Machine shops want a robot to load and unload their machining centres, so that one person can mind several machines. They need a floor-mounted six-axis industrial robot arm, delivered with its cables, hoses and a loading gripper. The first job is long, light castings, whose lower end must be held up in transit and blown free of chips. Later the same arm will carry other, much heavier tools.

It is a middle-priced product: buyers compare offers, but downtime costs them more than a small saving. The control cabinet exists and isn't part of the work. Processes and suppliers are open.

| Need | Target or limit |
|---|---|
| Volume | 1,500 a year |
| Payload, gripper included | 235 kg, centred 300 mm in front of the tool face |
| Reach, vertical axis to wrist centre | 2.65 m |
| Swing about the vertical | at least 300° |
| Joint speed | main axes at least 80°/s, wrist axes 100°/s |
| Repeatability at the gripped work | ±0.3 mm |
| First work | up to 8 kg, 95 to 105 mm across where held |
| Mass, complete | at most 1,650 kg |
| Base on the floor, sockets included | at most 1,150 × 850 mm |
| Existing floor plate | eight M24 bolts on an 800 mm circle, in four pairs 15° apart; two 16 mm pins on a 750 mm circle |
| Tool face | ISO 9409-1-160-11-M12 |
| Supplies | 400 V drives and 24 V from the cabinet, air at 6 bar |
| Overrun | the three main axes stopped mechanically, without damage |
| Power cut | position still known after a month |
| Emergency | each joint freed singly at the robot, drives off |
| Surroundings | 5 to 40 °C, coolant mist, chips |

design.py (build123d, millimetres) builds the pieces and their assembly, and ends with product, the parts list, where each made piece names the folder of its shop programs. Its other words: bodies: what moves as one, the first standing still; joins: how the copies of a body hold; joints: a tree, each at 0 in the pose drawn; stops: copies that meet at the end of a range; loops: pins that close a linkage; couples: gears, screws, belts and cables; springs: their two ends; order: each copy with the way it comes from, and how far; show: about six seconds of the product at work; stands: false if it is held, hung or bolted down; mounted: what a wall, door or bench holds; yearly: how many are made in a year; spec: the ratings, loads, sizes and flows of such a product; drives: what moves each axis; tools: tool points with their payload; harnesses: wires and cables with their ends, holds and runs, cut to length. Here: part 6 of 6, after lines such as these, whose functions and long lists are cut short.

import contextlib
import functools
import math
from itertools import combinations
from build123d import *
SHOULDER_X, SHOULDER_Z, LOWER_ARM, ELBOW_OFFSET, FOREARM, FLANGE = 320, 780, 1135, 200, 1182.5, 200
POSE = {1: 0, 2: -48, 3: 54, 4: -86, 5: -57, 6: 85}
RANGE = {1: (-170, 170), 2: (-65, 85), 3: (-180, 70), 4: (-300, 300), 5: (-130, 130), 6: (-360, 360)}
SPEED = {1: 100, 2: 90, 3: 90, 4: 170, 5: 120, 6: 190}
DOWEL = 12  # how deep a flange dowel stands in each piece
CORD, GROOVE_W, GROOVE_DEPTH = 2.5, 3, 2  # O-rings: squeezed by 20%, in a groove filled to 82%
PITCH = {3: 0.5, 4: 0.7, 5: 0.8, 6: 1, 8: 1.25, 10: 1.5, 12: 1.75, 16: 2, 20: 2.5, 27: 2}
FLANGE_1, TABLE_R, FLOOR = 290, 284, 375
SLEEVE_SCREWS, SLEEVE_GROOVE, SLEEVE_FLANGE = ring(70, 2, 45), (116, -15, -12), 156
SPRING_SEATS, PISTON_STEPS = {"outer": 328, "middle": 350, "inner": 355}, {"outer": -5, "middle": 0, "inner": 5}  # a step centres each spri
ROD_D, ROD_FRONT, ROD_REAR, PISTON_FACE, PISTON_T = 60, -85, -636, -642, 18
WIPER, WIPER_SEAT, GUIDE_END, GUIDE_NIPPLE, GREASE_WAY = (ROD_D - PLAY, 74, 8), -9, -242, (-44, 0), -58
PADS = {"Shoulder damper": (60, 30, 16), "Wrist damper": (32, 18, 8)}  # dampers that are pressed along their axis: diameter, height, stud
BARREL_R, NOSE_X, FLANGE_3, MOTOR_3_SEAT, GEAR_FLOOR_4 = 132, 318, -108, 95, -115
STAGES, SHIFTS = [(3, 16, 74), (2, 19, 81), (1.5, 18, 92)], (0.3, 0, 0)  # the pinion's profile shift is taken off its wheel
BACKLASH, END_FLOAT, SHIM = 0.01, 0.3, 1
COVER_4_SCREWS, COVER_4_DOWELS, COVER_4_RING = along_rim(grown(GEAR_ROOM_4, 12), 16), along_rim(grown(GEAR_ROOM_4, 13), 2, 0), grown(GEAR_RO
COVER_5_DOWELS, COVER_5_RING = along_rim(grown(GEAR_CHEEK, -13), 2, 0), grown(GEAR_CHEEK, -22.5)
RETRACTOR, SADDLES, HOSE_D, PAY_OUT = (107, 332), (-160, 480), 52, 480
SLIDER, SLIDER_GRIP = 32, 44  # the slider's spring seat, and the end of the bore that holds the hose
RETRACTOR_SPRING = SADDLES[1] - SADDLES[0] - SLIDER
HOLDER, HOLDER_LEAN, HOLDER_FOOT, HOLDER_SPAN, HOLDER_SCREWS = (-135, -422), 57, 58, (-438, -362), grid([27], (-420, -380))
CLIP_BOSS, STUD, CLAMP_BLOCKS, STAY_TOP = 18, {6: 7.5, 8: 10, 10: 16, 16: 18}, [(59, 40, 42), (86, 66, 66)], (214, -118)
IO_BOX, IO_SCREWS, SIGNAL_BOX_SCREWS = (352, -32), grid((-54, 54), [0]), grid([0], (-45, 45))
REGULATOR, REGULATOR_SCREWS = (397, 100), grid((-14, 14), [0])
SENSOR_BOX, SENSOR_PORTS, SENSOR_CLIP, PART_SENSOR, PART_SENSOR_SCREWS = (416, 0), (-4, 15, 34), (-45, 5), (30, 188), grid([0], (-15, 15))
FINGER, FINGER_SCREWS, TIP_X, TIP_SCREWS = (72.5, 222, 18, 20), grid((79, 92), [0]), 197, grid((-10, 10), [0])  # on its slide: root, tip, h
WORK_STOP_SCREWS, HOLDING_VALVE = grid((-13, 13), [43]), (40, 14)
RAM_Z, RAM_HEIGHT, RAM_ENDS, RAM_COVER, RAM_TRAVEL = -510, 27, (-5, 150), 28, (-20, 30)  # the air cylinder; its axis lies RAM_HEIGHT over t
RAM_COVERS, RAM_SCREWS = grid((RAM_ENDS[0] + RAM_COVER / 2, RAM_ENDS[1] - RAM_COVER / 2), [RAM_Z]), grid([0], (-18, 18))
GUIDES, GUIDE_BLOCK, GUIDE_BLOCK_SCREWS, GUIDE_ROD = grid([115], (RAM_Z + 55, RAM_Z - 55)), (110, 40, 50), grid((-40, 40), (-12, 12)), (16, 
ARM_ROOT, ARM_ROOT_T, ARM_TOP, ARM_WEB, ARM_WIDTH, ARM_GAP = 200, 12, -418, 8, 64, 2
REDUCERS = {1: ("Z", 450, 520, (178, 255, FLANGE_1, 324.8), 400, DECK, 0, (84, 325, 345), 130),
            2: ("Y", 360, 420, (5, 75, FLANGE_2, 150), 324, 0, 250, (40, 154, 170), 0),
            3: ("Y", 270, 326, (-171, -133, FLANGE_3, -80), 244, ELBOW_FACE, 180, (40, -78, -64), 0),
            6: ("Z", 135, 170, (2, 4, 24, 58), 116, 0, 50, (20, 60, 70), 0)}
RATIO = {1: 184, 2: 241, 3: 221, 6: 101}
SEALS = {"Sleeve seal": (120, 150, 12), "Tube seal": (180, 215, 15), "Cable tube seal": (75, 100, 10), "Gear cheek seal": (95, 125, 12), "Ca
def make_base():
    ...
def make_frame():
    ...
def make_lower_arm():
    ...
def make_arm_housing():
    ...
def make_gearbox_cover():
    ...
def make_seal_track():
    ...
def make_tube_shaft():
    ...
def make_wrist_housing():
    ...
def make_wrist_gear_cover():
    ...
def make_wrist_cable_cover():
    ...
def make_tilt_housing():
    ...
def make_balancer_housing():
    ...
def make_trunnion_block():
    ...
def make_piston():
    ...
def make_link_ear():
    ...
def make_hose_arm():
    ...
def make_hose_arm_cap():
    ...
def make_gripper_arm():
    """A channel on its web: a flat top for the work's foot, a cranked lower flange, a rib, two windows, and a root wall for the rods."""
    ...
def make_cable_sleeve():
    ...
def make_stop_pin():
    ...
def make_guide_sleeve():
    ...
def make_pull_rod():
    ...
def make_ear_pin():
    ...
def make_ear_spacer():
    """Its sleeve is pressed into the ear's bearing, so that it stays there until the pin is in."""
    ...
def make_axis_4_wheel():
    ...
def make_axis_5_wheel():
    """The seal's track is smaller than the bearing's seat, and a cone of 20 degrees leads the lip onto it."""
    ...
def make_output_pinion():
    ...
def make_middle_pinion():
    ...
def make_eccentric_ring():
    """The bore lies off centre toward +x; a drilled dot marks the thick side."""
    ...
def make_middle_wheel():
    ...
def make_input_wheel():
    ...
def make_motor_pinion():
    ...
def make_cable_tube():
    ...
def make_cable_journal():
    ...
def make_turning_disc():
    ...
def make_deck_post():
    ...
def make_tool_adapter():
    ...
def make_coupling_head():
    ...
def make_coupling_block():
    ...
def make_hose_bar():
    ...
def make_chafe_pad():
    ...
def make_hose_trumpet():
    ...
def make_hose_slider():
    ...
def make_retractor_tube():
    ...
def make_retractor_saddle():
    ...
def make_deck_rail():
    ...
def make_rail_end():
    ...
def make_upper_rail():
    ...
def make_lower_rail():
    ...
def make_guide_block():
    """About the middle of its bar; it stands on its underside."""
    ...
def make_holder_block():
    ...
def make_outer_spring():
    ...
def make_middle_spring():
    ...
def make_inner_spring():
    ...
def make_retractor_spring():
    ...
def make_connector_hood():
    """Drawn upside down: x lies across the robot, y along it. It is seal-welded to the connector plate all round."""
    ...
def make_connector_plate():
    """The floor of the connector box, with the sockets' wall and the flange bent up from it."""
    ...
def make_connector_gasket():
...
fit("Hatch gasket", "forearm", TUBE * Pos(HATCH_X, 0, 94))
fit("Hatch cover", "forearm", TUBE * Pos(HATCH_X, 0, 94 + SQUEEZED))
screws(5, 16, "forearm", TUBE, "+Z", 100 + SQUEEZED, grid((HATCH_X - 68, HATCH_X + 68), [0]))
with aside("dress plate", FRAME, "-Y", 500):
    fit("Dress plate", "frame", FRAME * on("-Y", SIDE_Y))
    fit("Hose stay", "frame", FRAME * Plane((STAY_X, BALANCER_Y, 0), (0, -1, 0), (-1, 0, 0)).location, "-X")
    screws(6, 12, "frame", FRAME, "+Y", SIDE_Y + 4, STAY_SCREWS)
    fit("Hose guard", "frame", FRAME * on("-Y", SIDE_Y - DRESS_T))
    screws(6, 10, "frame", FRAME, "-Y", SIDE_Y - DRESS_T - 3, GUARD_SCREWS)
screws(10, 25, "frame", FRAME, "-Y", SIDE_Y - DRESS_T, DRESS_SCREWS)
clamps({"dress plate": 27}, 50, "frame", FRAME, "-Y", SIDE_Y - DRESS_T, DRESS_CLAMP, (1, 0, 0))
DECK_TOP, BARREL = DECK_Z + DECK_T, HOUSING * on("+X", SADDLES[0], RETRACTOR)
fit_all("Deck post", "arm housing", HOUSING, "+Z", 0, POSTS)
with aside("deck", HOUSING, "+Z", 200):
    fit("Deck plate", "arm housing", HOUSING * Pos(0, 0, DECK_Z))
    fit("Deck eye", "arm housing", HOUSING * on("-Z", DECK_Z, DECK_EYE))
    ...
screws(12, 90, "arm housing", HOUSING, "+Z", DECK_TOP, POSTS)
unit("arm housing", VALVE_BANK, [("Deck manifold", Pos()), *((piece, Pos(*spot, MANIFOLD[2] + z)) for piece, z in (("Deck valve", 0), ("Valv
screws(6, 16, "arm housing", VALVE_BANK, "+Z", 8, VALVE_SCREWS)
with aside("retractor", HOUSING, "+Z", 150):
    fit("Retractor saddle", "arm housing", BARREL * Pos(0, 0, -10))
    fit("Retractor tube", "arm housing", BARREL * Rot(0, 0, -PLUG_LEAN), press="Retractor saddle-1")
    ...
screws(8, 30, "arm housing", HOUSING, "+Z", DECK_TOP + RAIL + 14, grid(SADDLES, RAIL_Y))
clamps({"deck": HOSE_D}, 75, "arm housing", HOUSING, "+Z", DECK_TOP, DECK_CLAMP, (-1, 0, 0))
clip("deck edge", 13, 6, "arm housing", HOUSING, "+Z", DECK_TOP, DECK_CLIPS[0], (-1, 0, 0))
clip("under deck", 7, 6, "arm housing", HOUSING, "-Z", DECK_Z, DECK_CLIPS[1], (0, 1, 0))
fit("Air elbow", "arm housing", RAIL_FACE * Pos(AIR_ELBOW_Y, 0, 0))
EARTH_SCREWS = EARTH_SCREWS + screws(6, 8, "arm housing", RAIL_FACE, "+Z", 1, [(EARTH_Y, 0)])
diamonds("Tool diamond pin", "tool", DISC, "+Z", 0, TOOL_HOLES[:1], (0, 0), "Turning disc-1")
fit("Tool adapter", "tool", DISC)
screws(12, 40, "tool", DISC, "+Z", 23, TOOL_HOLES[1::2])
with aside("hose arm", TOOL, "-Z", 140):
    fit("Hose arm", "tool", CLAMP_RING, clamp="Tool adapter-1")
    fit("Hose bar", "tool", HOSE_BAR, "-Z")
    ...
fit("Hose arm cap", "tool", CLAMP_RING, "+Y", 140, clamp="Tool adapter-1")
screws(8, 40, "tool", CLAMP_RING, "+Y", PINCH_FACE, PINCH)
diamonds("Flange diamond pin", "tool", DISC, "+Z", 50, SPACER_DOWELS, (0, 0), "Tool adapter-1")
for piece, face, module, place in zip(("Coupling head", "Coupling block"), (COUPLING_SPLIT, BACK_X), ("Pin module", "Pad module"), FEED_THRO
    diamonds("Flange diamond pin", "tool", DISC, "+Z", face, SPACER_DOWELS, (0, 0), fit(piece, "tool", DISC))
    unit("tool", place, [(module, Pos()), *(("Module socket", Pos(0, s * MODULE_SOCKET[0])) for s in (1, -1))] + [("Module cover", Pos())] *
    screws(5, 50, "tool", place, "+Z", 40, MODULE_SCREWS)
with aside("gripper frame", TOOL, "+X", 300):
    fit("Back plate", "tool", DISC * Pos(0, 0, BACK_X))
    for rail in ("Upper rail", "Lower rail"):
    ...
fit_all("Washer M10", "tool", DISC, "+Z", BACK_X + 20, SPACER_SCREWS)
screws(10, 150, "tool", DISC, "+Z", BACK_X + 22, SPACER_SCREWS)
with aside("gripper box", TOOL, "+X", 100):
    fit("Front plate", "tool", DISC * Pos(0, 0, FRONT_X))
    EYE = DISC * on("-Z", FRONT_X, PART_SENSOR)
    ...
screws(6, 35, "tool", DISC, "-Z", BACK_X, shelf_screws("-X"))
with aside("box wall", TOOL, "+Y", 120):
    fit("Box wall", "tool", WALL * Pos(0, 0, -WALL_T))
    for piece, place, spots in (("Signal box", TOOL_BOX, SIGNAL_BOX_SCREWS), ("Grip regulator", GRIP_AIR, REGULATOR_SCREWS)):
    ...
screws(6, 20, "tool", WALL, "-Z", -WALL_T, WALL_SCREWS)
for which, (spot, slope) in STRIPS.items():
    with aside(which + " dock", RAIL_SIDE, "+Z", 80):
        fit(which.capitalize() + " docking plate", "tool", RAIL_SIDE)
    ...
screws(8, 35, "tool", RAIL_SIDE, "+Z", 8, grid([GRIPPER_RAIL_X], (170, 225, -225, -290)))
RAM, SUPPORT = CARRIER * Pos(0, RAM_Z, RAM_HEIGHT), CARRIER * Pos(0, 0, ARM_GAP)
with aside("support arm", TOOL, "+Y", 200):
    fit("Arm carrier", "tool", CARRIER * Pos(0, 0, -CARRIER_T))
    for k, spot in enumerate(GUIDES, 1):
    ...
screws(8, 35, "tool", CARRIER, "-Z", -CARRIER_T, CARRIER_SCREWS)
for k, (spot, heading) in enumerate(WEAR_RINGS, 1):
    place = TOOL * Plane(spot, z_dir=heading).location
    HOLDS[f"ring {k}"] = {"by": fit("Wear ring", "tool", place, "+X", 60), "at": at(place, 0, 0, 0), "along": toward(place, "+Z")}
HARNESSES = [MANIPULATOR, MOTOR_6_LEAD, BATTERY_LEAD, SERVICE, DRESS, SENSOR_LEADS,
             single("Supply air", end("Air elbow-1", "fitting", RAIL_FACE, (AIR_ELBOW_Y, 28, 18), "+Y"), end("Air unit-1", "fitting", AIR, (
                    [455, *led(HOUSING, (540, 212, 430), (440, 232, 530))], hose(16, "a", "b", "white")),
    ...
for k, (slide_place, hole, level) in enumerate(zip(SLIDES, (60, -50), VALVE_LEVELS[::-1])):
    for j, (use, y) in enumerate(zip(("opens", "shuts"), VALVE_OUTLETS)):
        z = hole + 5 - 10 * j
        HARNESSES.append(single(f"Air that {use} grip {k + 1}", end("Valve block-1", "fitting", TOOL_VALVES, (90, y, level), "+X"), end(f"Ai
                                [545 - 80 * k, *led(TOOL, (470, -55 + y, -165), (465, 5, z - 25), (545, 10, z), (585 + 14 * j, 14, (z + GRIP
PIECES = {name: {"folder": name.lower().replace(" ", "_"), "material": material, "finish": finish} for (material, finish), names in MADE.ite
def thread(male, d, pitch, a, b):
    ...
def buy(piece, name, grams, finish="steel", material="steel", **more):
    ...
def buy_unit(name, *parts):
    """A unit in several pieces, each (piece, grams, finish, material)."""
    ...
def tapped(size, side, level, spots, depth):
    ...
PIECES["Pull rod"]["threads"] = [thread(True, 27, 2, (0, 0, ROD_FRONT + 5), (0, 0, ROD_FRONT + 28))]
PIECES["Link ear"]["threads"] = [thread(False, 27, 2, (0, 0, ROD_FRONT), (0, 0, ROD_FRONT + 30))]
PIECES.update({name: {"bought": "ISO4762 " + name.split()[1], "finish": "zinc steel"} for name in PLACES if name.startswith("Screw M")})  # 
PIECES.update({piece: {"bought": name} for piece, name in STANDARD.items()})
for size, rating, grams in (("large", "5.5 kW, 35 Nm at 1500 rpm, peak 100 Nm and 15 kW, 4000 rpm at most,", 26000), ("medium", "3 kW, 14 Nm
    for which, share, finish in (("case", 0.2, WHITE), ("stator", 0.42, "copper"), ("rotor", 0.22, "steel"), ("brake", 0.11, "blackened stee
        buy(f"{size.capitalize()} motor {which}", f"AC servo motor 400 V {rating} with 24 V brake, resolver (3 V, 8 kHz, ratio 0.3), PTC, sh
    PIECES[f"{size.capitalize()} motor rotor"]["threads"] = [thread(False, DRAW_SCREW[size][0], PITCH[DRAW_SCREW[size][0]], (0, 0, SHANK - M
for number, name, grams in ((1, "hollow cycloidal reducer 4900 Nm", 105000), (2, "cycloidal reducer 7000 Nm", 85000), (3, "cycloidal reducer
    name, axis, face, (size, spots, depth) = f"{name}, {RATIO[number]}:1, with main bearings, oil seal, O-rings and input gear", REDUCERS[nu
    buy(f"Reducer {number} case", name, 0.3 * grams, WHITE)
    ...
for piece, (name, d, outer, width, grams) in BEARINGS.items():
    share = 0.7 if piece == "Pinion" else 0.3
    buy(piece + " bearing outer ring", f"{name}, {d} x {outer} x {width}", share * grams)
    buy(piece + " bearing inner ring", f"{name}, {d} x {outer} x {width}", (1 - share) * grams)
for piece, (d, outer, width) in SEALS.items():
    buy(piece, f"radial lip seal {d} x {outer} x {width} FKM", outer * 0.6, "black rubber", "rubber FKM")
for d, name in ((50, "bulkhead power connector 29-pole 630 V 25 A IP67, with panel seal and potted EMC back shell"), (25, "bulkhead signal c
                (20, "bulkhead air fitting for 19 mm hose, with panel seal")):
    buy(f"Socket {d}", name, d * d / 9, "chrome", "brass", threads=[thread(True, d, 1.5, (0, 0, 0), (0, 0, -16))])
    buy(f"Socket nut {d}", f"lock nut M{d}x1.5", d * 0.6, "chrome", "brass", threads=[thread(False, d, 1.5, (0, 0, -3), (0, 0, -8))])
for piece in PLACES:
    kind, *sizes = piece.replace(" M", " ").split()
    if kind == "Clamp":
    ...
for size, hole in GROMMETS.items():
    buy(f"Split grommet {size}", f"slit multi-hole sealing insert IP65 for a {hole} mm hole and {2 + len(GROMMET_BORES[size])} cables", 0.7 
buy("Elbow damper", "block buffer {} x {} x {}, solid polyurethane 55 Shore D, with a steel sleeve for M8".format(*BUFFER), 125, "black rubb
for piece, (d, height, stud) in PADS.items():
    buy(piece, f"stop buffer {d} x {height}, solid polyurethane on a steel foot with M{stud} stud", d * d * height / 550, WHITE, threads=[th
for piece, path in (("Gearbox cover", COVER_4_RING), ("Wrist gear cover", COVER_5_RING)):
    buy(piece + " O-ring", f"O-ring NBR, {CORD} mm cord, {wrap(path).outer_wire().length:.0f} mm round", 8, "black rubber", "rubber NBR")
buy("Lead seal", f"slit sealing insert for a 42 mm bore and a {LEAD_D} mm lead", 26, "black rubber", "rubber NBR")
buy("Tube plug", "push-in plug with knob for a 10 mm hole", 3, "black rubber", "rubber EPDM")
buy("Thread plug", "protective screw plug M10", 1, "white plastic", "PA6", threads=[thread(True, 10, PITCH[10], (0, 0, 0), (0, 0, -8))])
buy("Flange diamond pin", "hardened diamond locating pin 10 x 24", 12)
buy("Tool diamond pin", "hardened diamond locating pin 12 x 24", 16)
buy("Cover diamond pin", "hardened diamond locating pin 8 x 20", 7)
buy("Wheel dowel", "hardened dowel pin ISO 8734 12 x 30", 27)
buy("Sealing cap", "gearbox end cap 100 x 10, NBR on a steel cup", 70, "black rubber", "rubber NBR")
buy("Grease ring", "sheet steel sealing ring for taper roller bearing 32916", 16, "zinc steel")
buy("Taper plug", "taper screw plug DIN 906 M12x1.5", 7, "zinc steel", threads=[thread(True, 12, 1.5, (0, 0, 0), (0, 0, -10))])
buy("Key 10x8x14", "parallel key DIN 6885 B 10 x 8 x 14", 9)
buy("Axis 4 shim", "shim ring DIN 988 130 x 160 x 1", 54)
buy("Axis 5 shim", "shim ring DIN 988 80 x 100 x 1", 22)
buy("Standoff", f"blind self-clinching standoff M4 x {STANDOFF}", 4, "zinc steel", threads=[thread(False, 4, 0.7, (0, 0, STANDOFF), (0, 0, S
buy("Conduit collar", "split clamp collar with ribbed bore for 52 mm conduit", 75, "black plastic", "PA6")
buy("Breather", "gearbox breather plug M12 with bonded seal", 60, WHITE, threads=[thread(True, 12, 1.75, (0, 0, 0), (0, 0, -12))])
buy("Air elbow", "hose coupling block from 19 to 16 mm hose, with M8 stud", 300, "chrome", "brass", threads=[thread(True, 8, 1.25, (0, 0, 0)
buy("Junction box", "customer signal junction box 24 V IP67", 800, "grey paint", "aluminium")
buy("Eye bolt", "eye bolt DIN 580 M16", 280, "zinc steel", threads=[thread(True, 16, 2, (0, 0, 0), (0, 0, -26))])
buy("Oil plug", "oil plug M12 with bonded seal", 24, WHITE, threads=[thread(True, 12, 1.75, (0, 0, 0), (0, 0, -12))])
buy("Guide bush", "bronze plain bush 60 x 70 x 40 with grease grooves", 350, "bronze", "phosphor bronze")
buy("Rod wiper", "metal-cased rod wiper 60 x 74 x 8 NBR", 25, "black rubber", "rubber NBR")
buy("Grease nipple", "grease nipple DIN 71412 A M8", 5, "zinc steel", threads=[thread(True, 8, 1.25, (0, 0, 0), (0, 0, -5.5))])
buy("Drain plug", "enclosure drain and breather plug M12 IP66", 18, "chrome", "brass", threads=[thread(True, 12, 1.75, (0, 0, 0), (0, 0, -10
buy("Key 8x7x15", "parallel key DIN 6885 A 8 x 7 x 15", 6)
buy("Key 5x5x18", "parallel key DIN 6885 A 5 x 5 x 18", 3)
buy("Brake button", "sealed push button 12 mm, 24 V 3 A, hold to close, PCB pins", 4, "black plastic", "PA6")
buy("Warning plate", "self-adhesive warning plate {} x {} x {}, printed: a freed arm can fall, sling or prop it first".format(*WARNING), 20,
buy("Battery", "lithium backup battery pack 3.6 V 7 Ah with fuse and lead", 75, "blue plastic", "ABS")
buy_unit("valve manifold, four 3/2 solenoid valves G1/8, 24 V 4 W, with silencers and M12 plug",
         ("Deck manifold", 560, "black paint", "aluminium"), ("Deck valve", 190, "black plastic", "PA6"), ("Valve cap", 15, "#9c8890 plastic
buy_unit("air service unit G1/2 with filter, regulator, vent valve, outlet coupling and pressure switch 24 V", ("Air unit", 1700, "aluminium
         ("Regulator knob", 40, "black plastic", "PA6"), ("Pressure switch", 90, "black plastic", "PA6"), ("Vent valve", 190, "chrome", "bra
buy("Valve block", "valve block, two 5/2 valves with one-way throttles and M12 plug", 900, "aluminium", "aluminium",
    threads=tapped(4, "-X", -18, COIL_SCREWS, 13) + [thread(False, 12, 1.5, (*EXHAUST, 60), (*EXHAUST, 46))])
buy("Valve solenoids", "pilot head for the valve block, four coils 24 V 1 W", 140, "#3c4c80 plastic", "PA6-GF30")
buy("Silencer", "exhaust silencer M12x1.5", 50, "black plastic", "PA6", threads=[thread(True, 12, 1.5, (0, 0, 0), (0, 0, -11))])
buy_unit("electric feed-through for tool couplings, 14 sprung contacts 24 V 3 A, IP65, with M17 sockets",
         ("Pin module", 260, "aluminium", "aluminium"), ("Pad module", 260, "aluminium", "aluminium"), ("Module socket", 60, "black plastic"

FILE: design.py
buy_unit("conduit holder for 52 mm conduit: split clamp with M10 stud, and ribbed sleeve", ("Hose clamp", 330, "black paint", "aluminium"), ("Hose sleeve", 210, "#f29a12 plastic", "PA6"))
buy_unit("pneumatic profile cylinder, bore 40, stroke 50, 6 bar, both ports in the front cover", ("Cylinder barrel", 330, "aluminium", "aluminium"),
         ("Cylinder rear cover", 180, "dark grey paint", "aluminium"), ("Cylinder front cover", 180, "dark grey paint", "aluminium"), ("Cylinder rod", 330, "chrome", "steel"))
buy_unit("optical sensor with background suppression, 300 mm, PNP 24 V, M8 plug", ("Part sensor head", 90, "aluminium", "aluminium"), ("Part sensor", 60, "#f2c200 plastic", "ABS"))
buy_unit("guided pneumatic slide cylinder, bore 32, stroke 32, 6 bar", ("Air slide body", 1000, "aluminium", "aluminium"), ("Air slide jaw", 380))
PIECES["Hose clamp"]["threads"] = [thread(True, 10, PITCH[10], (0, -HOLDER_FOOT, 0), (0, -HOLDER_FOOT - STUD[10], 0))]
PIECES["Cylinder rear cover"]["threads"] = PIECES["Cylinder front cover"]["threads"] = tapped(6, "-Z", -RAM_HEIGHT, RAM_SCREWS, 14)
PIECES["Cylinder rod"]["threads"] = [thread(True, 12, 1.25, (ARM_ROOT, 0, 0), (ARM_ROOT + 36, 0, 0))]
PIECES["Part sensor head"]["threads"] = tapped(4, "-Z", 0, PART_SENSOR_SCREWS, 12)
PIECES["Air slide body"]["threads"] = tapped(6, "+Z", 52, FINGER_SCREWS, 14) + tapped(5, "+X", 98, WORK_STOP_SCREWS, 10) + tapped(10, "-Y", -23, [HOLDING_VALVE], 8.5)
PIECES["Air slide jaw"]["threads"] = tapped(6, "-Z", -52, FINGER_SCREWS, 14)

buy("Holding valve", "screw-in double piloted check valve M10 with hand release, which keeps the grip when the air fails", 170, "black paint", "aluminium", threads=[thread(True, 10, PITCH[10], (0, 0, 0), (0, 0, -8))])
buy("Grip regulator", "pressure regulator G1/4 with gauge, 1 to 6 bar", 380, "black plastic", "aluminium", threads=tapped(6, "-Z", 0, REGULATOR_SCREWS, 14))
buy("Signal box", "signal junction box 24 V IP67", 420, "light grey paint", "aluminium", threads=tapped(6, "-Z", 0, SIGNAL_BOX_SCREWS, 14))
buy("Sensor box", "passive sensor box, three M8 sockets to one M12, IP67", 130, "light grey plastic", "PA6")
buy("Jaw switch", "magnetic cylinder switch with two taught points, PNP 24 V, slot clamp and M8 lead", 12, "black plastic", "PA6")
buy("Rod nut", "long hexagon nut M12x1.25 x 36", 55, "zinc steel", threads=[thread(False, 12, 1.25, (0, 0, 0), (0, 0, 36))])
buy("Guide rod", "hardened and chromed guide shaft {} h6 x {}, tapped M8".format(*GUIDE_ROD), 270, "chrome", threads=tapped(8, "-Z", 0, [(0, 0)], 20))
buy("Slide bush", "oil-filled sintered bronze bush ISO 2795 16 x 20 x 25", 20, "bronze", "sintered bronze")
buy("Hose post", "stand-off clamp for 6 mm hose, with M6 stud", 45, "chrome", "aluminium", threads=[thread(True, 6, PITCH[6], (0, 0, 0), (0, 0, -STUD[6]))])
buy("Nozzle", "flat jet air nozzle for 6 mm hose, with M6 stud", 25, "aluminium", "aluminium", threads=[thread(True, 6, PITCH[6], (0, 0, 0), (0, 0, -STUD[6]))])
buy("Wear ring", "split protector ring for 52 mm conduit, with its two screws", 85, "dark grey plastic", "PA6")


def hinge(name, on_body, moves, place, side="+Z", **more):
    return {"name": name, "type": "hinge", "on": on_body, "moves": moves, "at": at(place, 0, 0, 0), "axis": toward(place, side), **more}


def slide(name, on_body, moves, place, travel, **more):
    return {**hinge(name, on_body, moves, place, range=travel, **more), "type": "slide"}


LINKS = ["base", "frame", "lower arm", "arm housing", "forearm", "tilt", "tool"]
AXES = {1: (FRAME * Pos(0, 0, FLANGE_1), "+Z"), 2: (ARM, "+Y"), 3: (ARM * Pos(0, FLANGE_3, LOWER_ARM), "+Y"), 4: (HOUSING, "+X"), 5: (WRIST, "+Y"), 6: (TOOL, "+X")}
# With the lower arm leaning far back, the retractor meets the balancer in the last 16 degrees of axis 3
JOINTS = [hinge(f"axis {n}", LINKS[n - 1], LINKS[n], *AXES[n], range=[end - POSE[n] for end in RANGE[n]]) for n in AXES]
for joint in JOINTS[3::2]:  # axes 4 and 6 reach their ends only as the retractor pays out the dress hose
    joint["after"] = {"retractor": PAY_OUT}
JOINTS[4]["after"] = {"axis 3": -20}
JOINTS += [hinge(f"rotor {n}", m["on"], f"rotor {n}", m["place"], "-Z" if n > 3 else "+Z") for n, m in ROTORS.items()]
JOINTS += [hinge(f"{kind} pinion {n}", LINKS[n - 1], f"{kind} pinion {n}", place) for n in PINIONS for kind, (place, _) in zip(("output", "middle"), PINIONS[n])]
JOINTS += [hinge("centre gear", "base", "centre gear", FRAME * Pos(0, 0, REDUCERS[1][7][1])), hinge("balancer swing", "frame", "balancer", CAN, "+Y"),
           slide("balancer stroke", "balancer", "rod", ROD, [-116, 162]), slide("retractor", "arm housing", "hose slider", BARREL, [0, PAY_OUT])]
JOINTS += [slide(f"grip {k}", "tool", f"jaw {k}", place, [-20, 12]) for k, place in enumerate(SLIDES, 1)]
JOINTS += [slide("support arm", "tool", "support arm", RAM, list(RAM_TRAVEL), side="+X")]

COUPLES = [{"follows": f"rotor {n}", "drive": f"axis {n}", "ratio": RATIO[n], "between": [ROTORS[n]["gear"], f"Reducer {n} carrier-1"], "unit": True} for n in (2, 3, 6)]
COUPLES += [{"follows": "centre gear", "drive": "axis 1", "ratio": -35, "between": ["Reducer 1 centre gear-1", "Reducer 1 case-1"], "unit": True},
            {"follows": "rotor 1", "drive": "centre gear", "ratio": -RATIO[1] / 35, "between": ["Reducer 1 input gear-1", "Reducer 1 centre gear-1"], "unit": True}]
for n, sense in ((4, 1), (5, -1)):
    shafts = [f"axis {n}", f"output pinion {n}", f"middle pinion {n}", f"rotor {n}"]
    pairs = [(f"Output pinion-{n - 3}", f"Axis {n} wheel-1"), (f"Middle pinion-{n - 3}", f"Middle wheel-{n - 3}"), (f"Motor pinion-{n - 3}", f"Input wheel-{n - 3}")]
    COUPLES += [{"follows": shafts[k + 1], "drive": shafts[k], "ratio": (-1 if k else sense) * wheel / pinion, "between": list(pairs[k])} for k, (_, pinion, wheel) in enumerate(STAGES)]

# Rated: the lesser of the reducer's rating and the motor's through its gearing. Top speed under full load is short-time duty, within the motors' peak.
# With 235 kg at 300 mm from the flange, axis 2 carries up to 12.7 kNm, of which the balancer leaves the drive 6.6 kNm at most.
TORQUE = {1: (4900, 11000), 2: (7000, 14000), 3: (4900, 9800), 4: (1320, 2600), 5: (1320, 2600), 6: (650, 1400)}
DRIVES = [{"joint": f"axis {n}", "by": [ROTORS[n]["stator"], ROTORS[n]["rotor"]], "rated": rated, "peak": peak, "speed": SPEED[n], "brake": True} for n, (rated, peak) in TORQUE.items()]
DRIVES += [{"joint": f"grip {k}", "by": [f"Air slide body-{k}", f"Air slide jaw-{k}"], "rated": 410, "peak": 480, "speed": 100} for k in (1, 2)]
DRIVES += [{"joint": "support arm", "by": ["Cylinder barrel-1", "Cylinder rod-1"], "rated": 570, "peak": 630, "speed": 150}]


def move(seconds, *angles, grip=0, arm=0):
    return {"move": {**{f"axis {n}": a for n, a in enumerate(angles, 1)}, "grip 1": grip, "grip 2": grip, "support arm": arm}, "seconds": seconds}


def placed(piece, shape):
    return [place * shape for place in PLACES[piece]]


if __name__ == "__main__":
    assembly = Compound(children=[
        *placed("Base", make_base()),  # Base
        *placed("Frame", make_frame()),  # Frame
        *placed("Stop pin", make_stop_pin()),  # Stop pin
        *placed("Bottom plate", make_bottom_plate()),  # Bottom plate
        *placed("Glide liner", make_glide_liner()),  # Glide liner
        *placed("Cable sleeve", make_cable_sleeve()),  # Cable sleeve
        *placed("Shoulder bracket", make_shoulder_bracket()),  # Shoulder bracket
        *placed("Lower arm", make_lower_arm()),  # Lower arm
        *placed("Chafe pad", make_chafe_pad()),  # Chafe pad
        *placed("Balancer housing", make_balancer_housing()),  # Balancer housing
        *placed("Guide sleeve", make_guide_sleeve()),  # Guide sleeve
        *placed("Outer spring", make_outer_spring()),  # Outer spring
        *placed("Middle spring", make_middle_spring()),  # Middle spring
        *placed("Inner spring", make_inner_spring()),  # Inner spring
        *placed("Pull rod", make_pull_rod()),  # Pull rod
        *placed("Piston", make_piston()),  # Piston
        *placed("Link ear", make_link_ear()),  # Link ear
        *placed("Ear spacer", make_ear_spacer()),  # Ear spacer
        *placed("End plate", make_end_plate()),  # End plate
        *placed("End cap", make_end_cap()),  # End cap
        *placed("Trunnion block", make_trunnion_block()),  # Trunnion block
        *placed("Ear pin", make_ear_pin()),  # Ear pin
        *placed("Arm housing", make_arm_housing()),  # Arm housing
        *placed("Tube shaft", make_tube_shaft()),  # Tube shaft
        *placed("Seal track", make_seal_track()),  # Seal track
        *placed("Eccentric ring", make_eccentric_ring()),  # Eccentric ring
        *placed("Axis 4 wheel", make_axis_4_wheel()),  # Axis 4 wheel
        *placed("Cable tube", make_cable_tube()),  # Cable tube
        *placed("Middle pinion", make_middle_pinion()),  # Middle pinion
        *placed("Input wheel", make_input_wheel()),  # Input wheel
        *placed("Output pinion", make_output_pinion()),  # Output pinion
        *placed("Middle wheel", make_middle_wheel()),  # Middle wheel
        *placed("Gearbox cover", make_gearbox_cover()),  # Gearbox cover
        *placed("Motor pinion", make_motor_pinion()),  # Motor pinion
        *placed("Bracket stay", make_bracket_stay()),  # Bracket stay
        *placed("Elbow bracket", make_elbow_bracket()),  # Elbow bracket
        *placed("Wrist housing", make_wrist_housing()),  # Wrist housing
        *placed("Tilt housing", make_tilt_housing()),  # Tilt housing
        *placed("Axis 5 wheel", make_axis_5_wheel()),  # Axis 5 wheel
        *placed("Cable journal", make_cable_journal()),  # Cable journal
        *placed("Wrist gear cover", make_wrist_gear_cover()),  # Wrist gear cover
        *placed("Turning disc", make_turning_disc()),  # Turning disc
        *placed("Connector plate", make_connector_plate()),  # Connector plate
        *placed("Connector hood", make_connector_hood()),  # Connector hood
        *placed("Connector gasket", make_connector_gasket()),  # Connector gasket
        *placed("Board cover", make_board_cover()),  # Board cover
        *placed("Board gasket", make_board_gasket()),  # Board gasket
        *placed("Measurement board", make_measurement_board()),  # Measurement board
        *placed("Brake board", make_brake_board()),  # Brake board
        *placed("Button guard", make_button_guard()),  # Button guard
        *placed("Wrist gasket", make_wrist_gasket()),  # Wrist gasket
        *placed("Wrist cable cover", make_wrist_cable_cover()),  # Wrist cable cover
        *placed("Hatch gasket", make_hatch_gasket()),  # Hatch gasket
        *placed("Hatch cover", make_hatch_cover()),  # Hatch cover
        *placed("Dress plate", make_dress_plate()),  # Dress plate
        *placed("Hose stay", make_hose_stay()),  # Hose stay
        *placed("Hose guard", make_hose_guard()),  # Hose guard
        *placed("Deck post", make_deck_post()),  # Deck post
        *placed("Deck plate", make_deck_plate()),  # Deck plate
        *placed("Deck eye", make_deck_eye()),  # Deck eye
        *placed("Deck rail", make_deck_rail()),  # Deck rail
        *placed("Rail end", make_rail_end()),  # Rail end
        *placed("Retractor saddle", make_retractor_saddle()),  # Retractor saddle
        *placed("Retractor tube", make_retractor_tube()),  # Retractor tube
        *placed("Hose slider", make_hose_slider()),  # Hose slider
        *placed("Retractor spring", make_retractor_spring()),  # Retractor spring
        *placed("Hose trumpet", make_hose_trumpet()),  # Hose trumpet
        *placed("Tool adapter", make_tool_adapter()),  # Tool adapter
        *placed("Hose arm", make_hose_arm()),  # Hose arm
        *placed("Hose bar", make_hose_bar()),  # Hose bar
        *placed("Holder block", make_holder_block()),  # Holder block
        *placed("Hose arm cap", make_hose_arm_cap()),  # Hose arm cap
        *placed("Coupling head", make_coupling_head()),  # Coupling head
        *placed("Coupling block", make_coupling_block()),  # Coupling block
        *placed("Back plate", make_back_plate()),  # Back plate
        *placed("Upper rail", make_upper_rail()),  # Upper rail
        *placed("Lower rail", make_lower_rail()),  # Lower rail
        *placed("Box post", make_box_post()),  # Box post
        *placed("Front plate", make_front_plate()),  # Front plate
        *placed("Shelf", make_shelf()),  # Shelf
        *placed("Skid plate", make_skid_plate()),  # Skid plate
        *placed("Work stop", make_work_stop()),  # Work stop
        *placed("Finger", make_finger()),  # Finger
        *placed("Finger tip", make_finger_tip()),  # Finger tip
        *placed("Box wall", make_box_wall()),  # Box wall
        *placed("Upper docking plate", make_upper_docking_plate()),  # Upper docking plate
        *placed("Docking strip", make_docking_strip()),  # Docking strip
        *placed("Docking bar", make_docking_bar()),  # Docking bar
        *placed("Lower docking plate", make_lower_docking_plate()),  # Lower docking plate
        *placed("Arm carrier", make_arm_carrier()),  # Arm carrier
        *placed("Guide block", make_guide_block()),  # Guide block
        *placed("Gripper arm", make_gripper_arm()),  # Gripper arm
        *placed("Eye bolt", eye_bolt()),  # Eye bolt
        *placed("Clip 32 M8", cable_clip(32, 8)),  # Clip 32 M8
        *placed("Clip 27 M8", cable_clip(27, 8)),  # Clip 27 M8
        *placed("Sleeve seal", lip_seal(*SEALS["Sleeve seal"])),  # Sleeve seal
        *placed("Taper plug", set_screw(12, 10)),  # Taper plug
        *placed("Flange diamond pin", diamond_pin(10, 2 * DOWEL)),  # Flange diamond pin
        *placed("Reducer 1 centre gear", tube(430, 160.06, 20)),  # Reducer 1 centre gear
        *placed("Reducer 1 case", reducer_case(1)),  # Reducer 1 case
        *placed("Reducer 1 carrier", reducer_carrier(1)),  # Reducer 1 carrier
        *placed("Set screw M10", set_screw(10, 20)),  # Set screw M10
        *placed("Sleeve O-ring", o_ring([(0, 0, (SLEEVE_GROOVE[0] + CORD) / 2)])),  # Sleeve O-ring
        *placed("Large motor case", motor_case("large")),  # Large motor case
        *placed("Large motor stator", motor_inside("large", "stator")),  # Large motor stator
        *placed("Large motor brake", motor_inside("large", "brake")),  # Large motor brake
        *placed("Large motor resolver", motor_inside("large", "resolver")),  # Large motor resolver
        *placed("Large motor bearing", motor_inside("large", "bearing")),  # Large motor bearing
        *placed("Large motor rotor", motor_inside("large", "rotor")),  # Large motor rotor
        *placed("Reducer 1 input gear", input_gear("large", 84, 46, 66)),  # Reducer 1 input gear
        *placed("Breather", breather()),  # Breather
        *placed("Oil plug", oil_plug()),  # Oil plug
        *placed("Drain plug", drain_plug()),  # Drain plug
        *placed("Split grommet 23", split_grommet(23)),  # Split grommet 23
        *placed("Split grommet 29", split_grommet(29)),  # Split grommet 29
        *placed("Reducer 2 case", reducer_case(2)),  # Reducer 2 case
        *placed("Reducer 2 carrier", reducer_carrier(2)),  # Reducer 2 carrier
        *placed("Shoulder damper", pad_damper(*PADS["Shoulder damper"])),  # Shoulder damper
        *placed("Elbow damper", elbow_damper()),  # Elbow damper
        *placed("Clip 27", cable_clip(27)),  # Clip 27
        *placed("Reducer 2 input gear", input_gear("large", 40, 54, 72)),  # Reducer 2 input gear
        *placed("Thread plug", thread_plug()),  # Thread plug
        *placed("Guide bush", guide_bush()),  # Guide bush
        *placed("Rod wiper", lip_seal(*WIPER)),  # Rod wiper
        *placed("Grease nipple", grease_nipple()),  # Grease nipple
        *placed("Ear bearing outer ring", bearing_ring("Ear", False)),  # Ear bearing outer ring
        *placed("Ear bearing inner ring", bearing_ring("Ear", True)),  # Ear bearing inner ring
        *placed("Trunnion bearing outer ring", bearing_ring("Trunnion", False)),  # Trunnion bearing outer ring
        *placed("Trunnion bearing inner ring", bearing_ring("Trunnion", True)),  # Trunnion bearing inner ring
        *placed("Clamp 27", block_clamp(27)),  # Clamp 27
        *placed("Lock nut", lock_nut()),  # Lock nut
        *placed("Front tube bearing outer ring", bearing_ring("Front tube", False)),  # Front tube bearing outer ring
        *placed("Front tube bearing inner ring", bearing_ring("Front tube", True)),  # Front tube bearing inner ring
        *placed("Tube seal", lip_seal(*SEALS["Tube seal"])),  # Tube seal
        *placed("Rear tube bearing outer ring", bearing_ring("Rear tube", False)),  # Rear tube bearing outer ring
        *placed("Rear tube bearing inner ring", bearing_ring("Rear tube", True)),  # Rear tube bearing inner ring
        *placed("Pinion bearing outer ring", pinion_bearing_ring(False)),  # Pinion bearing outer ring
        *placed("Axis 4 shim", tube(160, 130.1, SHIM)),  # Axis 4 shim
        *placed("Key 8x7x15", parallel_key(8, 7, 15)),  # Key 8x7x15
        *placed("Pinion bearing inner ring", pinion_bearing_ring(True)),  # Pinion bearing inner ring
        *placed("Key 10x8x14", square_key(10, 8, 14)),  # Key 10x8x14
        *placed("Cover dowel", tube(8, 0, 20)),  # Cover dowel
        *placed("Cover diamond pin", diamond_pin(8, 20)),  # Cover diamond pin
        *placed("Gearbox cover O-ring", o_ring(COVER_4_RING)),  # Gearbox cover O-ring
        *placed("Cable tube seal", lip_seal(*SEALS["Cable tube seal"])),  # Cable tube seal
        *placed("Medium motor case", motor_case("medium")),  # Medium motor case
        *placed("Medium motor stator", motor_inside("medium", "stator")),  # Medium motor stator
        *placed("Medium motor brake", motor_inside("medium", "brake")),  # Medium motor brake
        *placed("Medium motor resolver", motor_inside("medium", "resolver")),  # Medium motor resolver
        *placed("Medium motor bearing", motor_inside("medium", "bearing")),  # Medium motor bearing
        *placed("Medium motor rotor", motor_inside("medium", "rotor")),  # Medium motor rotor
        *placed("Key 5x5x18", parallel_key(5, 5, 18)),  # Key 5x5x18
        *placed("Reducer 3 case", reducer_case(3)),  # Reducer 3 case
        *placed("Reducer 3 carrier", reducer_carrier(3)),  # Reducer 3 carrier
        *placed("Reducer 3 input gear", input_gear("large", 40, 158, 174)),  # Reducer 3 input gear
        *placed("Clip 18 M8", cable_clip(18, 8)),  # Clip 18 M8
        *placed("Clip 15 M8", cable_clip(15, 8)),  # Clip 15 M8
        *placed("Junction box", junction_box()),  # Junction box
        *placed("Wrist damper", pad_damper(*PADS["Wrist damper"])),  # Wrist damper
        *placed("Gear cheek seal", lip_seal(*SEALS["Gear cheek seal"])),  # Gear cheek seal
        *placed("Cable cheek seal", lip_seal(*SEALS["Cable cheek seal"])),  # Cable cheek seal
        *placed("Gear cheek bearing outer ring", bearing_ring("Gear cheek", False)),  # Gear cheek bearing outer ring
        *placed("Gear cheek bearing inner ring", bearing_ring("Gear cheek", True)),  # Gear cheek bearing inner ring
        *placed("Cable cheek bearing outer ring", bearing_ring("Cable cheek", False)),  # Cable cheek bearing outer ring
        *placed("Cable cheek bearing inner ring", bearing_ring("Cable cheek", True)),  # Cable cheek bearing inner ring
        *placed("Reducer 6 case", reducer_case(6)),  # Reducer 6 case
        *placed("Reducer 6 carrier", reducer_carrier(6)),  # Reducer 6 carrier
        *placed("Small motor case", motor_case("small")),  # Small motor case
        *placed("Small motor stator", motor_inside("small", "stator")),  # Small motor stator
        *placed("Small motor brake", motor_inside("small", "brake")),  # Small motor brake
        *placed("Small motor resolver", motor_inside("small", "resolver")),  # Small motor resolver
        *placed("Small motor bearing", motor_inside("small", "bearing")),  # Small motor bearing
        *placed("Small motor rotor", motor_inside("small", "rotor")),  # Small motor rotor
        *placed("Reducer 6 input gear", input_gear("small", 20, 29, 41)),  # Reducer 6 input gear
        *placed("Wheel dowel", dowel(12, 30)),  # Wheel dowel
        *placed("Sealing cap", sealing_cap()),  # Sealing cap
        *placed("Axis 5 shim", tube(100, 80.1, SHIM)),  # Axis 5 shim
        *placed("Grease ring", grease_ring()),  # Grease ring
        *placed("Wrist gear cover O-ring", o_ring(COVER_5_RING)),  # Wrist gear cover O-ring
        *placed("Lead seal", lead_seal()),  # Lead seal
        *placed("Clip 10 M6", cable_clip(10, 6)),  # Clip 10 M6
        *placed("Clip 18 M6", cable_clip(18, 6)),  # Clip 18 M6
        *placed("Socket 50", socket(50)),  # Socket 50
        *placed("Socket nut 50", socket_nut(50)),  # Socket nut 50
        *placed("Socket 25", socket(25)),  # Socket 25
        *placed("Socket nut 25", socket_nut(25)),  # Socket nut 25
        *placed("Socket 20", socket(20)),  # Socket 20
        *placed("Socket nut 20", socket_nut(20)),  # Socket nut 20
        *placed("Standoff", standoff()),  # Standoff
        *placed("Brake button", push_button()),  # Brake button
        *placed("Warning plate", warning_plate()),  # Warning plate
        *placed("Battery", battery()),  # Battery
        *placed("Air unit", air_unit()),  # Air unit
        *placed("Air outlet", air_outlet()),  # Air outlet
        *placed("Regulator knob", regulator_knob()),  # Regulator knob
        *placed("Pressure switch", pressure_switch()),  # Pressure switch
        *placed("Vent valve", vent_valve()),  # Vent valve
        *placed("Deck manifold", deck_manifold()),  # Deck manifold

        *placed("Deck valve", deck_valve()),  # Deck valve
        *placed("Valve cap", valve_cap()),  # Valve cap
        *placed("Tube plug", tube_plug()),  # Tube plug
        *placed("Conduit collar", conduit_collar()),  # Conduit collar
        *placed("Clamp 52", block_clamp(52)),  # Clamp 52
        *placed("Clip 13 M6", cable_clip(13, 6)),  # Clip 13 M6
        *placed("Clip 7 M6", cable_clip(7, 6)),  # Clip 7 M6
        *placed("Air elbow", air_elbow()),  # Air elbow
        *placed("Tool diamond pin", diamond_pin(12, 2 * DOWEL)),  # Tool diamond pin
        *placed("Hose clamp", hose_clamp()),  # Hose clamp
        *placed("Hose sleeve", hose_sleeve()),  # Hose sleeve
        *placed("Pin module", feed_through()),  # Pin module
        *placed("Module socket", feed_through_socket()),  # Module socket
        *placed("Module cover", module_cover()),  # Module cover
        *placed("Pad module", feed_through()),  # Pad module
        *placed("Washer M10", tube(20, 10.5, 2)),  # Washer M10
        *placed("Part sensor head", part_sensor_head()),  # Part sensor head
        *placed("Part sensor", part_sensor()),  # Part sensor
        *placed("Clip 8 M6", cable_clip(8, 6)),  # Clip 8 M6
        *placed("Valve block", valve_block()),  # Valve block
        *placed("Valve solenoids", valve_solenoids()),  # Valve solenoids
        *placed("Silencer", silencer()),  # Silencer
        *placed("Air slide body", slide_body()),  # Air slide body
        *placed("Air slide jaw", slide_jaw()),  # Air slide jaw
        *placed("Jaw switch", jaw_switch()),  # Jaw switch
        *placed("Holding valve", holding_valve()),  # Holding valve
        *placed("Signal box", io_box()),  # Signal box
        *placed("Grip regulator", grip_regulator()),  # Grip regulator
        *placed("Sensor box", sensor_box()),  # Sensor box
        *placed("Slide bush", slide_bush()),  # Slide bush
        *placed("Cylinder rear cover", ram_cover(0)),  # Cylinder rear cover
        *placed("Cylinder front cover", ram_cover(16)),  # Cylinder front cover
        *placed("Cylinder barrel", ram_barrel()),  # Cylinder barrel
        *placed("Cylinder rod", ram_rod()),  # Cylinder rod
        *placed("Guide rod", guide_rod()),  # Guide rod
        *placed("Nozzle", nozzle()),  # Nozzle
        *placed("Hose post", hose_post()),  # Hose post
        *placed("Rod nut", long_nut()),  # Rod nut
        *placed("Wear ring", wear_ring()),  # Wear ring
        *placed("Screw M12x110", cap_screw(12, 110)),  # Screw M12x110
        *placed("Screw M12x50", cap_screw(12, 50)),  # Screw M12x50
        *placed("Screw M16x55", cap_screw(16, 55)),  # Screw M16x55
        *placed("Screw M6x12", cap_screw(6, 12)),  # Screw M6x12
        *placed("Screw M6x16", cap_screw(6, 16)),  # Screw M6x16
        *placed("Screw M8x70", cap_screw(8, 70)),  # Screw M8x70
        *placed("Screw M12x35", cap_screw(12, 35)),  # Screw M12x35
        *placed("Screw M8x25", cap_screw(8, 25)),  # Screw M8x25
        *placed("Screw M8x30", cap_screw(8, 30)),  # Screw M8x30
        *placed("Screw M16x50", cap_screw(16, 50)),  # Screw M16x50
        *placed("Screw M10x30", cap_screw(10, 30)),  # Screw M10x30
        *placed("Screw M12x40", cap_screw(12, 40)),  # Screw M12x40
        *placed("Screw M12x30", cap_screw(12, 30)),  # Screw M12x30
        *placed("Screw M6x55", cap_screw(6, 55)),  # Screw M6x55
        *placed("Screw M10x40", cap_screw(10, 40)),  # Screw M10x40
        *placed("Screw M6x80", cap_screw(6, 80)),  # Screw M6x80
        *placed("Screw M12x45", cap_screw(12, 45)),  # Screw M12x45
        *placed("Screw M6x100", cap_screw(6, 100)),  # Screw M6x100
        *placed("Screw M6x20", cap_screw(6, 20)),  # Screw M6x20
        *placed("Screw M6x35", cap_screw(6, 35)),  # Screw M6x35
        *placed("Screw M4x40", cap_screw(4, 40)),  # Screw M4x40
        *placed("Screw M12x80", cap_screw(12, 80)),  # Screw M12x80
        *placed("Screw M6x50", cap_screw(6, 50)),  # Screw M6x50
        *placed("Screw M10x25", cap_screw(10, 25)),  # Screw M10x25
        *placed("Screw M6x10", cap_screw(6, 10)),  # Screw M6x10
        *placed("Screw M4x8", cap_screw(4, 8)),  # Screw M4x8
        *placed("Screw M6x25", cap_screw(6, 25)),  # Screw M6x25
        *placed("Screw M5x16", cap_screw(5, 16)),  # Screw M5x16
        *placed("Screw M8x55", cap_screw(8, 55)),  # Screw M8x55
        *placed("Screw M12x90", cap_screw(12, 90)),  # Screw M12x90
        *placed("Screw M6x75", cap_screw(6, 75)),  # Screw M6x75
        *placed("Screw M6x8", cap_screw(6, 8)),  # Screw M6x8
        *placed("Screw M8x40", cap_screw(8, 40)),  # Screw M8x40
        *placed("Screw M5x50", cap_screw(5, 50)),  # Screw M5x50
        *placed("Screw M8x35", cap_screw(8, 35)),  # Screw M8x35
        *placed("Screw M6x45", cap_screw(6, 45)),  # Screw M6x45
        *placed("Screw M10x150", cap_screw(10, 150)),  # Screw M10x150
        *placed("Screw M4x25", cap_screw(4, 25)),  # Screw M4x25
        *placed("Screw M4x70", cap_screw(4, 70)),  # Screw M4x70
        *placed("Screw M6x30", cap_screw(6, 30)),  # Screw M6x30
        *placed("Screw M5x30", cap_screw(5, 30)),  # Screw M5x30
        *placed("Screw M8x16", cap_screw(8, 16)),  # Screw M8x16
    ])


product = {
    "name": "Six-axis industrial robot, 235 kg, 2.65 m, with dress pack and loading gripper",
    "yearly": 1500,
    "pieces": PIECES, "bodies": BODIES, "joins": JOINS, "joints": JOINTS, "couples": COUPLES, "drives": DRIVES, "order": STEPS[0],
    "harnesses": HARNESSES,
    "loops": [{"between": ["rod", "lower arm"], "at": at(ROD, 0, 0, 0), "axis": toward(ROD, "+Y")}],
    "stops": [*({"joint": "retractor", "at": end, "between": [copy, f"Retractor saddle-{k}"]} for k, end, copy in ((1, 0, "Conduit collar-1"), (2, PAY_OUT, "Hose slider-1"))),
              *({"joint": f"grip {k}", "at": end, "between": [f"Air slide jaw-{k}", f"Air slide body-{k}"]} for k in (1, 2) for end in (-20, 12)),
              *({"joint": "support arm", "at": end, "between": ["Cylinder rod-1", f"Cylinder {which} cover-1"]} for end, which in zip(RAM_TRAVEL, ("rear", "front")))],
    "springs": [*({"copy": f"{which.capitalize()} spring-1", "from": ["rod", at(ROD, 0, 0, PISTON_FACE + PISTON_STEPS[which])], "to": ["balancer", at(CAN, 0, 0, z)]} for which, z in SPRING_SEATS.items()),
                {"copy": "Retractor spring-1", "from": ["hose slider", at(BARREL, 0, 0, SLIDER)], "to": ["arm housing", at(BARREL, 0, 0, SLIDER + RETRACTOR_SPRING)]}],
    "tools": [{"on": "Turning disc-1", "at": at(TOOL, 0, 0, 0), "payload_kg": 235}],
    "stands": False, "mounted": ["Base-1"],
    "show": [move(0.4, 0, 0, 0, 0, 0, 0, grip=8, arm=28), move(1.2, -35, 20, -30, 20, 25, -20, grip=8, arm=28), move(1.6, -95, 78, -52, 86, 115, -85, grip=8, arm=28),
             move(0.4, -95, 78, -52, 86, 115, -85, grip=-18, arm=-18), move(1.5, -35, 20, -30, 20, 25, -20, grip=-18, arm=-18), move(1.1, 0, 0, 0, 0, 0, 0)],
    "spec": {"grams": 1275000 + 70000, "volts": 400, "mates": [["Turning disc-1", "PCD 160"]]},  # the arm's 1,275 kg, and an estimate of 70 kg for dress pack and gripper
}
